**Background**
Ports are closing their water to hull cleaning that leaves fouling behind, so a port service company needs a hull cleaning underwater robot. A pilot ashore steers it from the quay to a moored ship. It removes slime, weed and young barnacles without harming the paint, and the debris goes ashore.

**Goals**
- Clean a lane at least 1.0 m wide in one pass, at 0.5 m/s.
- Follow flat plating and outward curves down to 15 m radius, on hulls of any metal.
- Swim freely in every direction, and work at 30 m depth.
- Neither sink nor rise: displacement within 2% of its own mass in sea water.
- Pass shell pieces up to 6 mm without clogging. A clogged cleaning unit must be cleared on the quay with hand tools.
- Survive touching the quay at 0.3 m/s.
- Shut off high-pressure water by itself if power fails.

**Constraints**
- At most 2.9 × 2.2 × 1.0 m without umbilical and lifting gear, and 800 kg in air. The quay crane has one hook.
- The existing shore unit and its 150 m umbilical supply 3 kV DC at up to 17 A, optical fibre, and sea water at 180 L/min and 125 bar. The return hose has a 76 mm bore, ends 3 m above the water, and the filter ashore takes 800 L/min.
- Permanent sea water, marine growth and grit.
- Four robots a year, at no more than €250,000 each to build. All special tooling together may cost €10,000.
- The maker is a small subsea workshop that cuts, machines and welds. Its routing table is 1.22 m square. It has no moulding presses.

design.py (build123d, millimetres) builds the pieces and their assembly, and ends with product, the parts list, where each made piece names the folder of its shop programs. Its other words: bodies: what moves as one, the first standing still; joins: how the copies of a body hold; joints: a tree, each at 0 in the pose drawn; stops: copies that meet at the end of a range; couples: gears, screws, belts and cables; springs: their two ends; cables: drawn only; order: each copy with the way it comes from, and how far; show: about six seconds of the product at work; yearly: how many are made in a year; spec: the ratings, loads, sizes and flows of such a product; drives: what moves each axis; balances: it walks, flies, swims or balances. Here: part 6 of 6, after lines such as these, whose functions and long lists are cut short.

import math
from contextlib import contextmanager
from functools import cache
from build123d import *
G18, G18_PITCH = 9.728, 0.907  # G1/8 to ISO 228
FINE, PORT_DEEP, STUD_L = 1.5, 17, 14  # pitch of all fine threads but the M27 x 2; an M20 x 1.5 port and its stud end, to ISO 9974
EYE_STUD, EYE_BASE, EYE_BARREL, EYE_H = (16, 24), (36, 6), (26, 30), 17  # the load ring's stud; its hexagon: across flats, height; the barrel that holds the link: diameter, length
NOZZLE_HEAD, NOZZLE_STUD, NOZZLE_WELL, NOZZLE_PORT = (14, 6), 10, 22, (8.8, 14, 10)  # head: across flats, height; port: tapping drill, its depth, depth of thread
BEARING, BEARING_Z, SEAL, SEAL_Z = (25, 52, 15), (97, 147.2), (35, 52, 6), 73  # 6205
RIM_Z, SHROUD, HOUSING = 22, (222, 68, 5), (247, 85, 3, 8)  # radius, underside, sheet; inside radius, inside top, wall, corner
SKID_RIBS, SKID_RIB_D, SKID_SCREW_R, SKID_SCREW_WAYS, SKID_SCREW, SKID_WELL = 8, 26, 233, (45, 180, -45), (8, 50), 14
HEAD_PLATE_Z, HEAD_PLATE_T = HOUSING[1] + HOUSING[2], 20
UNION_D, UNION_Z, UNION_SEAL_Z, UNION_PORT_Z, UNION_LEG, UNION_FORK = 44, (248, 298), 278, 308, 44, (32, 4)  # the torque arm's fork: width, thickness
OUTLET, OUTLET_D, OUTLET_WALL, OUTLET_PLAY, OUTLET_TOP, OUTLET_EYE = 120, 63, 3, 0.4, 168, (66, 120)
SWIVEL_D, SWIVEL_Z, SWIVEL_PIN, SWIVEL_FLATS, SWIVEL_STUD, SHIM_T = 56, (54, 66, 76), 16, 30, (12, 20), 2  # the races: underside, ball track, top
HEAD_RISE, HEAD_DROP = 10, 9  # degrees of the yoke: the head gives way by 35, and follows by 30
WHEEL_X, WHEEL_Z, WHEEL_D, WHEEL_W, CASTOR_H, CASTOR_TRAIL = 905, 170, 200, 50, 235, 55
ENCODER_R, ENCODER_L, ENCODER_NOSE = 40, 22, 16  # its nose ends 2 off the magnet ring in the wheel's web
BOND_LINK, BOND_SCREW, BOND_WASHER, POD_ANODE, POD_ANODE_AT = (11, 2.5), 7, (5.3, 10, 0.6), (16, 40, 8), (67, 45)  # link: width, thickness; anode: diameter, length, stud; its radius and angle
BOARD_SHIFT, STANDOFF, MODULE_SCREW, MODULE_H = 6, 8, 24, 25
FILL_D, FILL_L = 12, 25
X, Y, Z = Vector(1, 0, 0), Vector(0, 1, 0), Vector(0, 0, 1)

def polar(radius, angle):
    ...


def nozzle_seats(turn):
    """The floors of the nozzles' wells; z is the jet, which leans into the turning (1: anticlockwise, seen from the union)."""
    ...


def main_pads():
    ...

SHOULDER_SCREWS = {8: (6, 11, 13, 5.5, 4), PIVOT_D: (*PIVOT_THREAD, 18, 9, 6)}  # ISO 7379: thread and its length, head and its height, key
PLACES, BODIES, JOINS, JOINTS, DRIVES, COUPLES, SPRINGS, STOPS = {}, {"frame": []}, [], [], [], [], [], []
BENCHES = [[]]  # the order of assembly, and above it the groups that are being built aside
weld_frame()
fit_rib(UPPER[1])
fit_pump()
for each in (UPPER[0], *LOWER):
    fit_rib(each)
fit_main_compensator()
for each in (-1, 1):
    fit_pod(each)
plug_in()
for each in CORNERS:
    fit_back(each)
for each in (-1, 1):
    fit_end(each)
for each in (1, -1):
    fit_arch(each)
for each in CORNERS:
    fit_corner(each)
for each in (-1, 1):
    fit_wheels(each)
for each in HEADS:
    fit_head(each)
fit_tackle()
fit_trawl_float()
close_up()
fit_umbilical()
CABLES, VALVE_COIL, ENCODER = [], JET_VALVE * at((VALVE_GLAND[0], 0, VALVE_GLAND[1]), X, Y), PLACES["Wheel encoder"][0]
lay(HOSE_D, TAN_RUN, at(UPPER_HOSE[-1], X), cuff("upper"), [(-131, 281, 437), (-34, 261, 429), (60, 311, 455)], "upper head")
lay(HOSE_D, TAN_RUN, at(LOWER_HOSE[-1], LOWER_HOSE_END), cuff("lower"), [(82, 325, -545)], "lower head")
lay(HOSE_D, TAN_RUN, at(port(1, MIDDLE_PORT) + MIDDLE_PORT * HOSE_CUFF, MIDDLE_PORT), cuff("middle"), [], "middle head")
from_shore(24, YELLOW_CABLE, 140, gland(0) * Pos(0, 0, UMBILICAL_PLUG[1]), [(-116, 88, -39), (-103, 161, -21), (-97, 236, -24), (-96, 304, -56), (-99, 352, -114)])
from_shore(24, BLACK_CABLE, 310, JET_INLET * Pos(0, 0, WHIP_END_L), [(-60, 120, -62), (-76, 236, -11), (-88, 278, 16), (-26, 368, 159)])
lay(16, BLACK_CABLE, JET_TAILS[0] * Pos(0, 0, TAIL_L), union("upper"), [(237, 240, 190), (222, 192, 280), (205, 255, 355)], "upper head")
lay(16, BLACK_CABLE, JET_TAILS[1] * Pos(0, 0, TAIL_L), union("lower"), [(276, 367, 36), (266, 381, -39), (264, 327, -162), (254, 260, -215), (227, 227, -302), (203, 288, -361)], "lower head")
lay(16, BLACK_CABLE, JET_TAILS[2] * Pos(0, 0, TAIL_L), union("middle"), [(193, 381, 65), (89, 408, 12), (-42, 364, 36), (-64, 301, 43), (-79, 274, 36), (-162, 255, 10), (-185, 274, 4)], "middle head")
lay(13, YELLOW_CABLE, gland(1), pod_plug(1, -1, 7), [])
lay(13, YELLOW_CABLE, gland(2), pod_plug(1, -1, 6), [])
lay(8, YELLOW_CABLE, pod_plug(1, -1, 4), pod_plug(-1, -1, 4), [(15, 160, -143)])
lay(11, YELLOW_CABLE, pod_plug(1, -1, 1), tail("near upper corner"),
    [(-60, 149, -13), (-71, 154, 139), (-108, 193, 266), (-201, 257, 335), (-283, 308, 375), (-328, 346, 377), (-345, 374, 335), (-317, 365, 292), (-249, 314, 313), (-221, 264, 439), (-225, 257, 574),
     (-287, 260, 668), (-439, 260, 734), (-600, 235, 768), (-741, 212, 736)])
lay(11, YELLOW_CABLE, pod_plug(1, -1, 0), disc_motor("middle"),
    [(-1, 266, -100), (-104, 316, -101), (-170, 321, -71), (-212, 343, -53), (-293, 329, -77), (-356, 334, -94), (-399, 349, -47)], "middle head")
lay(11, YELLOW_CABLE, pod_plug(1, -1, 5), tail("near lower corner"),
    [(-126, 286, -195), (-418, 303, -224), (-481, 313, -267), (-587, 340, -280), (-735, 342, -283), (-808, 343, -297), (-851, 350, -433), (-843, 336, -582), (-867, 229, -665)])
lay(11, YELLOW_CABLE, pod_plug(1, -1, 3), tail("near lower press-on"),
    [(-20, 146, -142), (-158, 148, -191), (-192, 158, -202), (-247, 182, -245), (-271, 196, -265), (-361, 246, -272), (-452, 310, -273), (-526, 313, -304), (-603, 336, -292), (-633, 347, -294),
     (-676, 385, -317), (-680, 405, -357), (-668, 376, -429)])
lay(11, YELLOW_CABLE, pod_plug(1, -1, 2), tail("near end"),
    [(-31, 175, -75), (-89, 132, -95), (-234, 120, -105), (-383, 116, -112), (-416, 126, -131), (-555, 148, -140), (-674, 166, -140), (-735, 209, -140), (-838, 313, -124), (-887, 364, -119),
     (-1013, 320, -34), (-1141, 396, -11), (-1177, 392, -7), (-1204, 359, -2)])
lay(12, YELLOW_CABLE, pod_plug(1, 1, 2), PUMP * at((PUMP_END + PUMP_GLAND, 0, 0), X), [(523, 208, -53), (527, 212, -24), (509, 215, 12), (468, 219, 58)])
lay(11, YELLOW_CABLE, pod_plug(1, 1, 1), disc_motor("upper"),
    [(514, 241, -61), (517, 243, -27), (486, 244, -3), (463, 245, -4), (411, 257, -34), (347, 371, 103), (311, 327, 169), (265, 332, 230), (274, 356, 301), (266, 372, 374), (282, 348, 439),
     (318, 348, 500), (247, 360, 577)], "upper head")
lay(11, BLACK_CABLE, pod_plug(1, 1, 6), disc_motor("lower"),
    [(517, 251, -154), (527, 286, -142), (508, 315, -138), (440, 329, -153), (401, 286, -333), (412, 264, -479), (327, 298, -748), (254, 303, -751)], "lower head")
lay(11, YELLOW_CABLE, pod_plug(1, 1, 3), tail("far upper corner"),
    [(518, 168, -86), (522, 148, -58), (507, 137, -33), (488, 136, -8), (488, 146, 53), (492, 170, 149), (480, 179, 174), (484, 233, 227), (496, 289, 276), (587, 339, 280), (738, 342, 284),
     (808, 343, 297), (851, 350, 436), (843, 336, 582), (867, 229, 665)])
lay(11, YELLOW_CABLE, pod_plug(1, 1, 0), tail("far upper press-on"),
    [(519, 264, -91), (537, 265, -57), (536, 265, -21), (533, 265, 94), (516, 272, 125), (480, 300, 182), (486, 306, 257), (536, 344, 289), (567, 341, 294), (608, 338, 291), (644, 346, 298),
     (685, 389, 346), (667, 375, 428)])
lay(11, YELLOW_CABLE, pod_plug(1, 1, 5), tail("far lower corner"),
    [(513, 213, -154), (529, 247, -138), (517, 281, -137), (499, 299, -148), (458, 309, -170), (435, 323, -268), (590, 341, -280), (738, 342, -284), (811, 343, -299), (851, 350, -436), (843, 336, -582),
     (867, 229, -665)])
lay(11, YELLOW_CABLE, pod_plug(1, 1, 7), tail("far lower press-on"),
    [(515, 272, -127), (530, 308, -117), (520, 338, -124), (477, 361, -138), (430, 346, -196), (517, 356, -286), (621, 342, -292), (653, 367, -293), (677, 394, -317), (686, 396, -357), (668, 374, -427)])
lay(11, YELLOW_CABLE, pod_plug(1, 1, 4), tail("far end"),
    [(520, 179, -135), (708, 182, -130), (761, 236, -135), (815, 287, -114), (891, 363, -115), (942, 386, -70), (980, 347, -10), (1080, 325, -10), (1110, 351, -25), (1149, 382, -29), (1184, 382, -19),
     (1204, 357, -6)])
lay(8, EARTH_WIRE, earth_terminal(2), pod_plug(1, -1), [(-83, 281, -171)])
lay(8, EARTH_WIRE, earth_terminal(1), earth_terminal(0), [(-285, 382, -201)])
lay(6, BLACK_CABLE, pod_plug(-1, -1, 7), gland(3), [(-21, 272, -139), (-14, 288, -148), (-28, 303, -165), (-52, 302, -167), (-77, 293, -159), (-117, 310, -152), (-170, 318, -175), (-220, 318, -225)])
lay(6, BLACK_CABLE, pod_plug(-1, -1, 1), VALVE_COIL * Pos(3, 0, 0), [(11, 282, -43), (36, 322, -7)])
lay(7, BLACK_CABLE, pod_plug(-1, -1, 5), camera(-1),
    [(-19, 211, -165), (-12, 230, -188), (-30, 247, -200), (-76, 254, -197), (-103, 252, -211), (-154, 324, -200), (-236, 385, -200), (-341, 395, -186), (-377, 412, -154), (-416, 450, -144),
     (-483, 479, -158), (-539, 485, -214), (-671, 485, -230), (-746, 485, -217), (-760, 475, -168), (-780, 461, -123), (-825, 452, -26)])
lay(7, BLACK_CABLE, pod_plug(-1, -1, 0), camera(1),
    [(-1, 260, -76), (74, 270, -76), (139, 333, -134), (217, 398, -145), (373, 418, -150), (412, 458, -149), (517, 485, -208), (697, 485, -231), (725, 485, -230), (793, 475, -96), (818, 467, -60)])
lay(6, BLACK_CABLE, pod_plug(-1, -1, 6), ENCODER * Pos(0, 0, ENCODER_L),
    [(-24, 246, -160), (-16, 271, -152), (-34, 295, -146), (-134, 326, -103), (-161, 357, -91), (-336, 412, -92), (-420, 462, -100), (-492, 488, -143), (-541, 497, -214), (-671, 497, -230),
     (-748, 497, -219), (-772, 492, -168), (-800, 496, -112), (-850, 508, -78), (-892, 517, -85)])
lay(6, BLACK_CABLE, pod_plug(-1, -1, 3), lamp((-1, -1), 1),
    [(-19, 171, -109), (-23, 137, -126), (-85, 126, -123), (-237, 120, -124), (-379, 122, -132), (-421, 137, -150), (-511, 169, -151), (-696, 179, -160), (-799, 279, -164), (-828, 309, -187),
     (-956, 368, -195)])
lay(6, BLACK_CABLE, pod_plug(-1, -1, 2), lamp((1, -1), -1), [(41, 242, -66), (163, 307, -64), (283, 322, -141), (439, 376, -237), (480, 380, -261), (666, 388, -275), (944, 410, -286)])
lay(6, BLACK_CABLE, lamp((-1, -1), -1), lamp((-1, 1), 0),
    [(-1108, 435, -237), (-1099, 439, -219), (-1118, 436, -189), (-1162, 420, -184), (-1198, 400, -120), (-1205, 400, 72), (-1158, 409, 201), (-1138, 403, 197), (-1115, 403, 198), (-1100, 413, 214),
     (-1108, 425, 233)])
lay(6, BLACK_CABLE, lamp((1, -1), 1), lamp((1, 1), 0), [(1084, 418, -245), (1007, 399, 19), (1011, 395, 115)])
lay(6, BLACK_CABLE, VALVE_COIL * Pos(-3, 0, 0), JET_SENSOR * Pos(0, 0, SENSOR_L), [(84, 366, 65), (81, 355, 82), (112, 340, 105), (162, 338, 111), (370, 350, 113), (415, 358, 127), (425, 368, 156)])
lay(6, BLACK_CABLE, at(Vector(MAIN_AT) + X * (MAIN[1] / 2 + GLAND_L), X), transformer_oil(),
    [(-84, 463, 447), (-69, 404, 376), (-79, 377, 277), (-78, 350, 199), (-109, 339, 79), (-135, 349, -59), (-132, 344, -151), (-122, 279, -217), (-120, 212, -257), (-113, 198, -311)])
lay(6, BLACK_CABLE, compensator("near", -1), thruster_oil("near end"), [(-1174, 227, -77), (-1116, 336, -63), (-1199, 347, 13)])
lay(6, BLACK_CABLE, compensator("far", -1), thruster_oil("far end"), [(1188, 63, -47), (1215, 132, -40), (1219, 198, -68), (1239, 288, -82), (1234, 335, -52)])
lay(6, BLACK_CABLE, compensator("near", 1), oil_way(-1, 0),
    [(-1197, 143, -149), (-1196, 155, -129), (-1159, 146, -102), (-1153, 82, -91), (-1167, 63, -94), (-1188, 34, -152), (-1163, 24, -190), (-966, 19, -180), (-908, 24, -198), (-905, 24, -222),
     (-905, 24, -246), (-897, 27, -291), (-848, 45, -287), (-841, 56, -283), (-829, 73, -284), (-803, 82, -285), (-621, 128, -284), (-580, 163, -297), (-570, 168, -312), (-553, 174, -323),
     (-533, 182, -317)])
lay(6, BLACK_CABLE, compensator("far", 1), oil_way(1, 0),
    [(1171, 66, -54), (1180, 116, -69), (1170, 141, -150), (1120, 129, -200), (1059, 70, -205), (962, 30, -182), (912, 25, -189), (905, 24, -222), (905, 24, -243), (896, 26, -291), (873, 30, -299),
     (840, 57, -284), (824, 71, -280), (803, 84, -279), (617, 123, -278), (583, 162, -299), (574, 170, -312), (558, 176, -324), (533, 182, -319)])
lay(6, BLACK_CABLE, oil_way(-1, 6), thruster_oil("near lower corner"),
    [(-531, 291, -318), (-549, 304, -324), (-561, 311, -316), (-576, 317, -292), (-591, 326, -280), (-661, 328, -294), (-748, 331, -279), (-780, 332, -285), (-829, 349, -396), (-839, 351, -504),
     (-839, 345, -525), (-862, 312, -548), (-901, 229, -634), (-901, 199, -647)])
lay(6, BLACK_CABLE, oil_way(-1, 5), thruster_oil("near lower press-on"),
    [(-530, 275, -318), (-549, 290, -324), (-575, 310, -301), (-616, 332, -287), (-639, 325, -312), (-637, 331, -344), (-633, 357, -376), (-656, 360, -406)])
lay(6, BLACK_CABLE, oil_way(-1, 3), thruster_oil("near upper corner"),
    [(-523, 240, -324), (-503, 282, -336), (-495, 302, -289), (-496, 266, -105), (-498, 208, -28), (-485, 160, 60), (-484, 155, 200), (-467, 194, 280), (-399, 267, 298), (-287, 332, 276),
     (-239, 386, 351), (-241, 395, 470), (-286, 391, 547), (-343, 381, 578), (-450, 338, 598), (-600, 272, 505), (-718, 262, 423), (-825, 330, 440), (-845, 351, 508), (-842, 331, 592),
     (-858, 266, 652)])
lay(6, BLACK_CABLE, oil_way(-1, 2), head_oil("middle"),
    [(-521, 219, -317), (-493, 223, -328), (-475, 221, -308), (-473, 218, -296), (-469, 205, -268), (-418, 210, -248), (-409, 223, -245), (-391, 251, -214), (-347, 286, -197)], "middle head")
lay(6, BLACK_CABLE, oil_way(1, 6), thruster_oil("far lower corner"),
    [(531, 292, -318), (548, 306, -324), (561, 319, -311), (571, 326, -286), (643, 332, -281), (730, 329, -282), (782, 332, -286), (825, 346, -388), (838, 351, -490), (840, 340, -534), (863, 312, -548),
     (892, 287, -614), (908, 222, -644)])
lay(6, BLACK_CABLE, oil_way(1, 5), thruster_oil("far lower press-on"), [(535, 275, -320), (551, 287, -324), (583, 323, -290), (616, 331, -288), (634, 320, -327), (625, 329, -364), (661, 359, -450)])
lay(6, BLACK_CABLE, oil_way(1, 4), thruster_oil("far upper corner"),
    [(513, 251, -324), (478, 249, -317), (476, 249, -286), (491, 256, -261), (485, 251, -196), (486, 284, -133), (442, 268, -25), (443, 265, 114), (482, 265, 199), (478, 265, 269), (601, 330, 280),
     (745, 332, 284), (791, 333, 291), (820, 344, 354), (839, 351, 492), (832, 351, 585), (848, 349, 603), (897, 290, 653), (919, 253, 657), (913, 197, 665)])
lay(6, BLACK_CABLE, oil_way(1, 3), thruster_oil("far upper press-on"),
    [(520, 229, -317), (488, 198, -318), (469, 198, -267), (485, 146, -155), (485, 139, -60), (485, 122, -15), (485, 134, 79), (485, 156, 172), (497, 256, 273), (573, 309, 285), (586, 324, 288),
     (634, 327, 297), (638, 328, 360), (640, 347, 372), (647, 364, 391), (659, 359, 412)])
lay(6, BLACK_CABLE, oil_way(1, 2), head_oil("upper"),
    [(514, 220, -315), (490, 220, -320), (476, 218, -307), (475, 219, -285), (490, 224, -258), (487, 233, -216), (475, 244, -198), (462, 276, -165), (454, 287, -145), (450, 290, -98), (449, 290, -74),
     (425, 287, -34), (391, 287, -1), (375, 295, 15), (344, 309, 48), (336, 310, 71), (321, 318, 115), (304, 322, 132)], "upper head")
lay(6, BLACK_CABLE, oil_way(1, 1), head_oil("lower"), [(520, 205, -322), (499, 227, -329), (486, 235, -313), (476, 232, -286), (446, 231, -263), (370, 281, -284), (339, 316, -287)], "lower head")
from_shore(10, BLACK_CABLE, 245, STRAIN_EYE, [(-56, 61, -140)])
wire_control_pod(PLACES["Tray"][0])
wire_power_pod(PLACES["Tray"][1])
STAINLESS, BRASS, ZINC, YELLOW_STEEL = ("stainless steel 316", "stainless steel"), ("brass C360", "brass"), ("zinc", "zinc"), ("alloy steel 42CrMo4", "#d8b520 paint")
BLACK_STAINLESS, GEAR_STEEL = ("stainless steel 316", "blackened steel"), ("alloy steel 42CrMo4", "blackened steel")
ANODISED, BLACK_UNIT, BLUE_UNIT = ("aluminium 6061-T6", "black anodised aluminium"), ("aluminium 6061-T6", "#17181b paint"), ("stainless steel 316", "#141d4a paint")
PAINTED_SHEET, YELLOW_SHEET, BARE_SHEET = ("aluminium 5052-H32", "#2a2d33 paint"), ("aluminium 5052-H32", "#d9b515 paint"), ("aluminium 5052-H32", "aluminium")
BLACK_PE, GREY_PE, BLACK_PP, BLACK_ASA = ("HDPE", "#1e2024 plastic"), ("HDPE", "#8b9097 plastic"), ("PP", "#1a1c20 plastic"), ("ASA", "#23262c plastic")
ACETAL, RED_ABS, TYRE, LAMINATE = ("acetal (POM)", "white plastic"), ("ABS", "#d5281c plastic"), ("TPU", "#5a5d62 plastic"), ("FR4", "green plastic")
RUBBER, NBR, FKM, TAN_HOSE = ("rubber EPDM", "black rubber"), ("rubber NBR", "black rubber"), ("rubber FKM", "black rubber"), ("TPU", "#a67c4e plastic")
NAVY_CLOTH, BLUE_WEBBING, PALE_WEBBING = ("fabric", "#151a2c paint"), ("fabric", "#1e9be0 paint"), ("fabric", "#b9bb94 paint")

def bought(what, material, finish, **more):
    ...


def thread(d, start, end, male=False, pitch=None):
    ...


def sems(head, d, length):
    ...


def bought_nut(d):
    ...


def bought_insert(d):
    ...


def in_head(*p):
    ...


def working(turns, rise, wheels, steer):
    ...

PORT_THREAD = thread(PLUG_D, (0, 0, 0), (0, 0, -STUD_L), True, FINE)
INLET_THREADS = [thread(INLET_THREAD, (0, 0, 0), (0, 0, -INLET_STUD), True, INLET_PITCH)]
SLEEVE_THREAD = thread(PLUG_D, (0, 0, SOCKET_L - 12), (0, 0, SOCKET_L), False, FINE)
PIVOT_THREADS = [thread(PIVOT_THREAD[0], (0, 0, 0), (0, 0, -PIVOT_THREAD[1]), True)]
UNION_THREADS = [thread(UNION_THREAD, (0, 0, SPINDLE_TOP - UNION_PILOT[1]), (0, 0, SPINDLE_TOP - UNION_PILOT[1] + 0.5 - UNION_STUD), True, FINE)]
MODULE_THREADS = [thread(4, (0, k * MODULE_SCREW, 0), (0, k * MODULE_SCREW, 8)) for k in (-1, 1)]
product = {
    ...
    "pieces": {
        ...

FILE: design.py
        "Upright compensator": bought("upright oil compensator 0.3 litre, 0.7 bar", *BLACK_UNIT, grams=1100),
        "Main compensator": bought("oil compensator 2 litres, 0.7 bar", ANODISED[0], YELLOW_SHEET[1], grams=4600, threads=[thread(8, pad, Vector(pad) + Y * 16) for pad in main_pads()]),
        "Oil manifold": bought("distributor block, seven self-sealing ways for hose 6 x 4", *BLACK_PP, grams=110),
        "Oil nipple": bought("hose nipple M8 with sealing ring, for hose 6 x 4", *STAINLESS, threads=[thread(8, (0, 0, 0), (0, 0, -8), True)]),
        "Cable clip": bought("screw-down cable tie mount M6 with its tie", *BLACK_PP),
        "Mesh clip": bought("half saddle clip for 4 mm wire, M4, blackened", *BLACK_STAINLESS),
        "Earth terminal": bought("right-angle crimp ring terminal, earth lug 16 mm2 for M8, tinned", "copper", "copper"),
        "Lamp": bought("subsea LED lamp 24 V 30 W", *BLACK_UNIT, grams=480),
        "Camera": bought("subsea Ethernet camera 24 V 6 W", *BLACK_UNIT, grams=850),
        "Converter": bought("isolated DC-DC converter 300 V to 24 V 300 W", *BARE_SHEET, grams=260, threads=MODULE_THREADS),
        "Network switch": bought("Ethernet switch with fibre port and RS-485 device server, 24 V 5 W", *BARE_SHEET, grams=180, threads=MODULE_THREADS),
        "Insulation monitor": bought("insulation monitor to IEC 61557-8 for unearthed DC, with two alarm contacts, 24 V 3 W", *BLACK_PP, grams=150, threads=MODULE_THREADS),
        "Attitude sensor": bought("attitude and heading sensor, RS-485, 24 V 1 W", *BARE_SHEET, grams=60, threads=MODULE_THREADS),
        "Umbilical plug": bought("keyed subsea hybrid plug with locking sleeve: two poles of 3 kV DC, earth, pilot pair and fibres", *STAINLESS, grams=400, threads=[thread(30, (0, 0, 0), (0, 0, -10), False, FINE)]),
        "Feed socket": bought("keyed subsea bulkhead connector M20x1.5 with O-ring, one contact, 600 V 250 A", *STAINLESS, threads=[PORT_THREAD, SLEEVE_THREAD | {"male": True}]),
        "Feed plug": bought("keyed subsea cable plug with locking sleeve, one contact, 600 V 250 A", *BLACK_PP, grams=45, threads=[SLEEVE_THREAD]),
        "Power socket": bought("keyed subsea bulkhead connector M20x1.5 with O-ring, 3 contacts 600 V 30 A and 5 for signals", *STAINLESS, threads=[PORT_THREAD, SLEEVE_THREAD | {"male": True}]),
        "Power plug": bought("keyed subsea cable plug with locking sleeve, 3 contacts 600 V 30 A and 5 for signals", *BLACK_PP, grams=45, threads=[SLEEVE_THREAD]),
        "Signal socket": bought("keyed subsea bulkhead connector M20x1.5 with O-ring, 12 contacts, 5 A", *STAINLESS, threads=[PORT_THREAD, SLEEVE_THREAD | {"male": True}]),
        "Signal plug": bought("keyed subsea cable plug with locking sleeve, 12 contacts, 5 A", *BLACK_PP, grams=45, threads=[SLEEVE_THREAD]),
        "Fibre socket": bought("keyed subsea bulkhead connector M20x1.5 with O-ring, two fibres and two pilot contacts", *STAINLESS, threads=[PORT_THREAD, SLEEVE_THREAD | {"male": True}]),
        "Fibre plug": bought("keyed subsea cable plug with locking sleeve, two fibres and two pilot contacts", *BLACK_PP, grams=45, threads=[SLEEVE_THREAD]),
        "Hose tail": bought("swaged hose end M20x1.5 with O-ring, DN10, 210 bar", *STAINLESS, threads=[PORT_THREAD]),
        "Whip end": bought("swaged hose end M27x2 with O-ring, DN16, 250 bar", *STAINLESS, threads=INLET_THREADS),
        "Jet valve": bought("subsea pilot-operated solenoid valve 2/2 for a subplate, shut at rest, damped to close in 1 s, 200 L/min, 250 bar, 24 V 20 W", *STAINLESS, grams=1900),
        "Relief valve": bought("sea water relief valve M27x2 with O-ring, opens at 135 bar, 200 L/min at 150 bar", *STAINLESS, grams=700, threads=INLET_THREADS),
        "Pressure sensor": bought("subsea pressure sensor 250 bar, 4 to 20 mA, M20x1.5", *STAINLESS, grams=230, threads=[PORT_THREAD]),
        "Depth sensor": bought("bulkhead depth sensor 5 bar absolute, 4 to 20 mA, M20x1.5 with O-ring", *STAINLESS, threads=[PORT_THREAD]),
        "Leak probe": bought("self-adhesive leak probe", *LAMINATE, grams=2),
        "Fill plug": bought("sealing screw M12 x 25 with an O-ring under its head", *STAINLESS, threads=[thread(FILL_D, (0, 0, 0), (0, 0, -FILL_L), True)]),
        "Plug": bought("screw plug DIN 908 M20x1.5 with seal", *STAINLESS, threads=[PORT_THREAD]),
        "Nozzle": bought("straight high-pressure jet nozzle G1/8, 1.5 mm, 200 bar", *STAINLESS, threads=[thread(G18, (0, 0, 0), (0, 0, -NOZZLE_STUD), True, G18_PITCH)]),
        "Nozzle seal": bought("bonded seal G 1/8, 10.37 x 15.88 x 2.03, stainless and nitrile, 400 bar", *STAINLESS),
        "Rotary union": bought("rotary union 150 bar 1000 rpm, ceramic face seal, with torque arm, piloted rotor M14x1.5 right hand", *STAINLESS),
        "Union rotor": bought("rotary union 150 bar 1000 rpm, ceramic face seal, with torque arm, piloted rotor M14x1.5 right hand", *STAINLESS, threads=UNION_THREADS),
        "Left rotary union": bought("rotary union 150 bar 1000 rpm, ceramic face seal, with torque arm, piloted rotor M14x1.5 left hand", *STAINLESS),
        "Left union rotor": bought("rotary union 150 bar 1000 rpm, ceramic face seal, with torque arm, piloted rotor M14x1.5 left hand", *STAINLESS, threads=UNION_THREADS),
        "Bearing outer ring": bought("BEARING 6205", *STAINLESS),
        "Bearing inner ring": bought("BEARING 6205", *STAINLESS),
        "Shaft seal": bought("pressure shaft seal 35x52x6, short supported lip, 5 bar at 1000 rpm, FKM", *FKM),
        "Lid seal": bought("pressure shaft seal 22x35x6, short supported lip, 5 bar at 1000 rpm, FKM", *FKM),
        "Shaft wear sleeve": bought("shaft wear sleeve 35 x 10, stainless, ground and hard coated to 80 HRC", *STAINLESS),
        "Lid wear sleeve": bought("shaft wear sleeve 22 x 10, stainless, ground and hard coated to 80 HRC", *STAINLESS),
        "V-ring": bought("V-ring seal VA-35", *NBR),
        "Spindle nut": bought("self-locking shaft nut GUK, M25x1.5", *STAINLESS, threads=[thread(BEARING[0], (0, 0, 0), (0, 0, 7), False, FINE)]),
        "Wheel key": bought("parallel key DIN 6885 A 6x6x22", *STAINLESS),
        "Pinion key": bought("parallel key DIN 6885 A 5x5x20", *STAINLESS),
        "Wheel circlip": bought("circlip DIN 471 22x1.2", *STAINLESS),
        "Pinion circlip": bought("circlip DIN 471 14x1", *STAINLESS),
        "Disc O-ring": bought("ORING 40x3", *NBR),
        "Case O-ring": bought("ORING 78x2", *NBR),
        "Union O-ring": bought("ORING 13.5x1.5", *NBR),
        "Motor O-ring": bought("ORING 85x2", *NBR),
        "Valve O-ring": bought("ORING 22x2.5", *NBR),
        "Cap O-ring": bought("ORING 141x3", *NBR),
        "Hinge bush": bought("polymer flanged bush 12x14x7", *ACETAL),
        "Gimbal bush": bought("polymer flanged bush 12x14x24", *ACETAL),
        "Buffer": bought("rubber buffer 20 x 20 with M6 stud", *RUBBER, grams=14, threads=[thread(6, (0, 0, 0), (0, 0, -6), True)]),
        "Skirt clamp": bought("worm-drive band clamp 490 to 510", *STAINLESS, flexible=True),
        "Hose clamp": bought("worm-drive hose clamp 60 to 80", *STAINLESS, flexible=True),
        "Manifold clamp": bought("heavy hose clamp 86 to 91", *STAINLESS, flexible=True),
        "Discharge clamp": bought("heavy hose clamp 92 to 97", *STAINLESS, flexible=True),
        "Pod band": bought("worm-drive band clamp 160 to 180 with a plastic-coated band", *STAINLESS, flexible=True),
        "Upper hose": bought("corrugated suction hose 63 bore, 1.3 m long", *TAN_HOSE),
        "Lower hose": bought("corrugated suction hose 63 bore, 2.1 m long", *TAN_HOSE),
        "Hose cuff": bought("smooth cuff for suction hose 63 bore", *TAN_HOSE),
        "Stretch hose cuff": bought("cuff of a polyurethane stretch hose with wire helix, 63 bore, 90 closed and 300 drawn out", *TAN_HOSE),
        "Discharge hose": bought("rubber discharge hose 76 bore", *RUBBER),
        "Umbilical sleeve": bought("umbilical sleeve of coated fabric", *NAVY_CLOTH),
        "Sleeve strap": bought("webbing strap 34 with cam buckle", *BLUE_WEBBING),
        "Hose tie": bought("hook-and-loop webbing band 25", *NAVY_CLOTH),

        "Fixed castor": bought("stainless fixed castor 200 with magnet ring in its wheel", *STAINLESS, grams=1200, threads=[thread(12, (0, WHEEL_W / 2 + 5, WHEEL_D / 2 - CASTOR_H + ENCODER_R), (0, WHEEL_W / 2 + 9, WHEEL_D / 2 - CASTOR_H + ENCODER_R), False, 1)]),
        "Fixed wheel": bought("stainless fixed castor 200 with magnet ring in its wheel", *TYRE, grams=1500),
        "Castor plate": bought("stainless swivel castor 200", *STAINLESS, grams=800),
        "Castor fork": bought("stainless swivel castor 200", *STAINLESS, grams=1200),
        "Castor wheel": bought("stainless swivel castor 200", *TYRE, grams=1500),
        "Outrigger": bought("stainless fixed castor 160", *STAINLESS, grams=1100),
        "Outrigger wheel": bought("stainless fixed castor 160", *TYRE, grams=950),
        "Roller": bought("stainless twin-wheel swivel castor 50 with M12 stud, polyurethane treads, sealed ball bearings, 200 kg", *TYRE, grams=70),
        "Roller swivel": bought("stainless twin-wheel swivel castor 50 with M12 stud, polyurethane treads, sealed ball bearings, 200 kg", *STAINLESS, threads=[thread(SWIVEL_STUD[0], (0, 0, HEAD_PLATE_Z - SHIM_T), (0, 0, HEAD_PLATE_Z - SHIM_T + SWIVEL_STUD[1]), True)]),
        "Roller fork": bought("stainless twin-wheel swivel castor 50 with M12 stud, polyurethane treads, sealed ball bearings, 200 kg", *STAINLESS),
        "Wheel encoder": bought("subsea Hall encoder M12x1, 24 V", *STAINLESS, threads=[thread(12, (0, 0, 0), (0, 0, -ENCODER_NOSE), True, 1)]),
        "Anode": bought("zinc disc anode 60", *ZINC),
        "Small anode": bought("zinc disc anode 40", *ZINC),
        "Pod anode": bought("zinc pencil anode 16 x 40 with M6 stud", *ZINC, threads=[thread(6, (0, 0, 0), (0, 0, -POD_ANODE[2]), True)]),
        "Trawl float": bought("trawl float 7 inch with centre hole", *RED_ABS),
        "Cover washer": bought("penny washer 8.4 x 35 x 2, blackened", *BLACK_STAINLESS),
        "Cushion washer": bought("cushion washer 8.4 x 22 x 3, EPDM bonded to a stainless back", *RUBBER),
        "Master link": bought("rigged lifting set 1.5 t: swivel load ring M16 with its link, eye hook with latch, and round sling", *STAINLESS),
        "Lifting eye": bought("rigged lifting set 1.5 t: swivel load ring M16 with its link, eye hook with latch, and round sling", *STAINLESS, threads=[thread(EYE_STUD[0], (0, 0, 0), (0, 0, -EYE_STUD[1]), True)]),
        "Hook": bought("rigged lifting set 1.5 t: swivel load ring M16 with its link, eye hook with latch, and round sling", *YELLOW_STEEL),
        "Hook latch": bought("rigged lifting set 1.5 t: swivel load ring M16 with its link, eye hook with latch, and round sling", *STAINLESS),
        "Sling": bought("rigged lifting set 1.5 t: swivel load ring M16 with its link, eye hook with latch, and round sling", *PALE_WEBBING),
        "Standoff": bought("male-female hexagon standoff M3 x 8 + 6", *BRASS, threads=[thread(3, (0, 0, 0), (0, 0, -6), True), thread(3, (0, 0, STANDOFF), (0, 0, STANDOFF - 6))]),
        "Insert M8": bought_insert(8),
        "Insert M10": bought_insert(10),
        "Insert M12": bought_insert(12),
        "Button screw M4x10, thread lock": bought("ISO7380 M4x10", *STAINLESS),
        "Button screw M5x8": bought("ISO7380 M5x8", *STAINLESS),
        "Button screw M5x12": bought("ISO7380 M5x12", *STAINLESS),
        "Button screw M6x20": bought("ISO7380 M6x20", *STAINLESS),
        "Button screw M8x30 with washer, thread lock": sems("button", 8, 30),
        "Button screw M8x45 with washer": sems("button", 8, 45),
        "Button screw M8x60, thread lock": bought("ISO7380 M8x60", *STAINLESS),
        "Button screw M8x55 with washer": sems("button", 8, 55),
        "Button screw M8x65 with washer": sems("button", 8, 65),
        "Button screw M8x70 with washer": sems("button", 8, 70),
        "Button screw M8x80": bought("ISO7380 M8x80", *STAINLESS),
        "Button screw M8x80 with washer": sems("button", 8, 80),
        "Button screw M8x90 with washer": sems("button", 8, 90),
        "Cap screw M3x6": bought("ISO4762 M3x6", *STAINLESS),
        "Cap screw M6x20, thread lock": bought("ISO4762 M6x20", *STAINLESS),
        "Cap screw M6x25, thread lock": bought("ISO4762 M6x25", *STAINLESS),
        "Cap screw M6x50 with washer, thread lock": sems("cap", 6, 50),
        "Cap screw M8x16": bought("ISO4762 M8x16", *STAINLESS),
        "Cap screw M8x20": bought("ISO4762 M8x20", *STAINLESS),
        "Cap screw M8x30, thread lock": bought("ISO4762 M8x30", *STAINLESS),
        "Cap screw M8x35": bought("ISO4762 M8x35", *STAINLESS),
        "Cap screw M8x35, thread lock": bought("ISO4762 M8x35", *STAINLESS),
        "Cap screw M10x25": bought("ISO4762 M10x25", *STAINLESS),
        "Cap screw M10x45": bought("ISO4762 M10x45", *STAINLESS),
        "Cap screw M10x130": bought("ISO4762 M10x130", *STAINLESS),
        "Cap screw M10x240": bought("ISO4762 M10x240", *STAINLESS),
        "Cap screw M12x35": bought("ISO4762 M12x35", *STAINLESS),
        "Cap screw M12x80": bought("ISO4762 M12x80", *STAINLESS),
        "Cap screw M12x110 with washer": sems("cap", 12, 110),
        "Lock nut M6": bought("ISO7040 M6", *STAINLESS),
        "Lock nut M8": bought("ISO7040 M8", *STAINLESS),
        "Lock nut M10": bought("ISO7040 M10", *STAINLESS),
        "Lock nut M16": bought("ISO7040 M16", *STAINLESS),
        "Lock nut M8 with washer": bought_nut(8),
        "Lock nut M12 with washer": bought_nut(12),
        "Rod M10x560": bought("ROD M10x560", *STAINLESS),
        "Rod M16x310": bought("ROD M16x310", *STAINLESS),
        "Shoulder screw 8x50": bought("shoulder screw ISO 7379, 8 x 50, M6, with locking patch", *STAINLESS, threads=[thread(6, (0, 0, 0), (0, 0, -SHOULDER_SCREWS[8][1]), True)]),
        "Shoulder screw 12x10": bought("shoulder screw ISO 7379, 12 x 10, M10", *STAINLESS, threads=PIVOT_THREADS),
        "Shoulder screw 12x25": bought("shoulder screw ISO 7379, 12 x 25, M10", *STAINLESS, threads=PIVOT_THREADS),
        "Sunk screw M8x50": bought("ISO10642 M8x50", *STAINLESS),
        "Sunk screw M8x70": bought("ISO10642 M8x70", *STAINLESS),
        "Washer M10": bought("large washer ISO7093 M10", *STAINLESS),
        "Toothed washer M5": bought("toothed lock washer DIN6798 M5", *STAINLESS),
        "Toothed washer M8": bought("toothed lock washer DIN6798 M8", *STAINLESS),
        "Wing screw M8x25": bought("wing screw M8 x 25, DIN 316", *STAINLESS, threads=[thread(8, (0, 0, 0), (0, 0, -25), True)]),
        "Wing screw M8x50": bought("wing screw M8 x 50, DIN 316", *STAINLESS, threads=[thread(8, (0, 0, 0), (0, 0, -50), True)]),
        "Wing screw M8x80": bought("wing screw M8 x 80, DIN 316", *STAINLESS, threads=[thread(8, (0, 0, 0), (0, 0, -80), True)]),
    },
    "bodies": BODIES,
    "joins": JOINS,
    "joints": JOINTS,
    "drives": DRIVES,
    "couples": COUPLES,
    "springs": SPRINGS,
    "stops": STOPS,
    # Supply: 3 kV DC, 17 A, from the shore, through the umbilical and its plug, to the transformer. Ashore are its breaker, the 3 kV side's insulation monitor, and the stop buttons, which open the contactor and so cut every drive.
    # Rail 300 V DC, 165 A and 240 A for a minute, floating: transformer to the power pod by two single cores of 35 mm2. At 88% from lead to shaft the loads take 154 A, and would take 227 A with all at their peak; the control board holds their joint draw to what the shore's 17 A leave after losses, at most 154 A.
    #   Nine thrusters (11.4 A, 17.1 A peak) and three disc motors (9.8 A, 14.8 A) have 20 A fuses, the pump (20.7 A, 27.6 A) 30 A, the control pod (1.2 A) 3 A. Drivers and Hall sensors are inside the motors; there are no brakes.
    #   One fuse board feeds six thrusters and the control pod (70 A, 104 A peak), the other the rest (84 A, 123 A), each through two 85 A studs a pole.
    #   Each output is one plugged cable: plus, minus, earth, and the RS-485 pair with its reference, to the driver's isolated port. A lead takes the bus from one fuse board to the other; it is biased and terminated once, on the control board.
    #   The insulation monitor in the control pod measures both poles against earth. It warns the pilot at 100 kohm; at 30 kohm, or without power, it opens the pilot pair that holds the contactor ashore in (the start button bridges it).
    # Rail 24 V, 12 A: from the converter in the control pod to the control board, and through it to the network switch, the insulation monitor and the attitude sensor.
    #   The control board switches the two lamp strings (2.5 A each) and the jet valve (1 A), feeds the cameras, and reads the wheel encoder, jet pressure, depth, and a leak probe in each pod.
    # Earth: umbilical to the transformer's tank; 16 mm2 from its two earth screws to a lug on the frame and into the power pod; there to both caps, the tray and both fuse boards, and by their plugs to every motor's case and the control pod.
    #   A link bonds each cap to its tube, and each cap has an anode.
    # Fibre: umbilical, transformer's junction, network switch.
    # Oil, 0.7 bar over the sea: each end's compensator serves its end thruster and a manifold, and these the other seven thrusters and the three gear cases with their motors. The main compensator in the open bay serves the transformer's 22 litres.
    # Jet water, 180 L/min at 125 bar: umbilical, manifold's inlet, jet valve, manifold's gallery, three hoses, rotary unions, spindles, discs, twelve nozzles.
    #   The relief valve on the inlet holds the surge of a closing to 150 bar, and passes the whole flow until the pump ashore has unloaded.
    # Debris, 800 L/min: skirts, the chambers between shrouds and housings, three hoses, manifold, pump, discharge hose.
    "cables": CABLES,
    "order": BENCHES[0],
    "show": [
        {"light": True, "seconds": 0.5},
        {"move": working(3, HEAD_RISE - 1, 180, 25), "seconds": 2, "steady": True},
        {"move": working(6, 5 - HEAD_DROP, 360, -25), "seconds": 2, "steady": True},
        {"move": working(9, 0, 540, 0), "seconds": 2, "steady": True},
    ],
    "spec": {"grams": 715000, "depth_m": 30, "volts": 300, "watts": 30000, "ip": 68, "use": "outdoor, wet",
             "loads": [{"in": "Jet disc-1", "bar": 125}, {"in": "Jet manifold-1", "bar": 150}, {"joint": "upper disc", "newton_metres": 30}],
             "flows": [{"of": "water", "bar": 125, "in": in_head(0, 0, UNION_PORT_Z - 5), "out": in_head(*nozzle_seats(1)[0].position)},
                       {"of": "water", "bar": 0, "in": in_head(*polar(HOUSING[0] - 6, 90 + 180 / SKID_RIBS), RIM_Z + 5), "out": in_head(OUTLET, OUTLET, OUTLET_TOP - 5)}]},
}
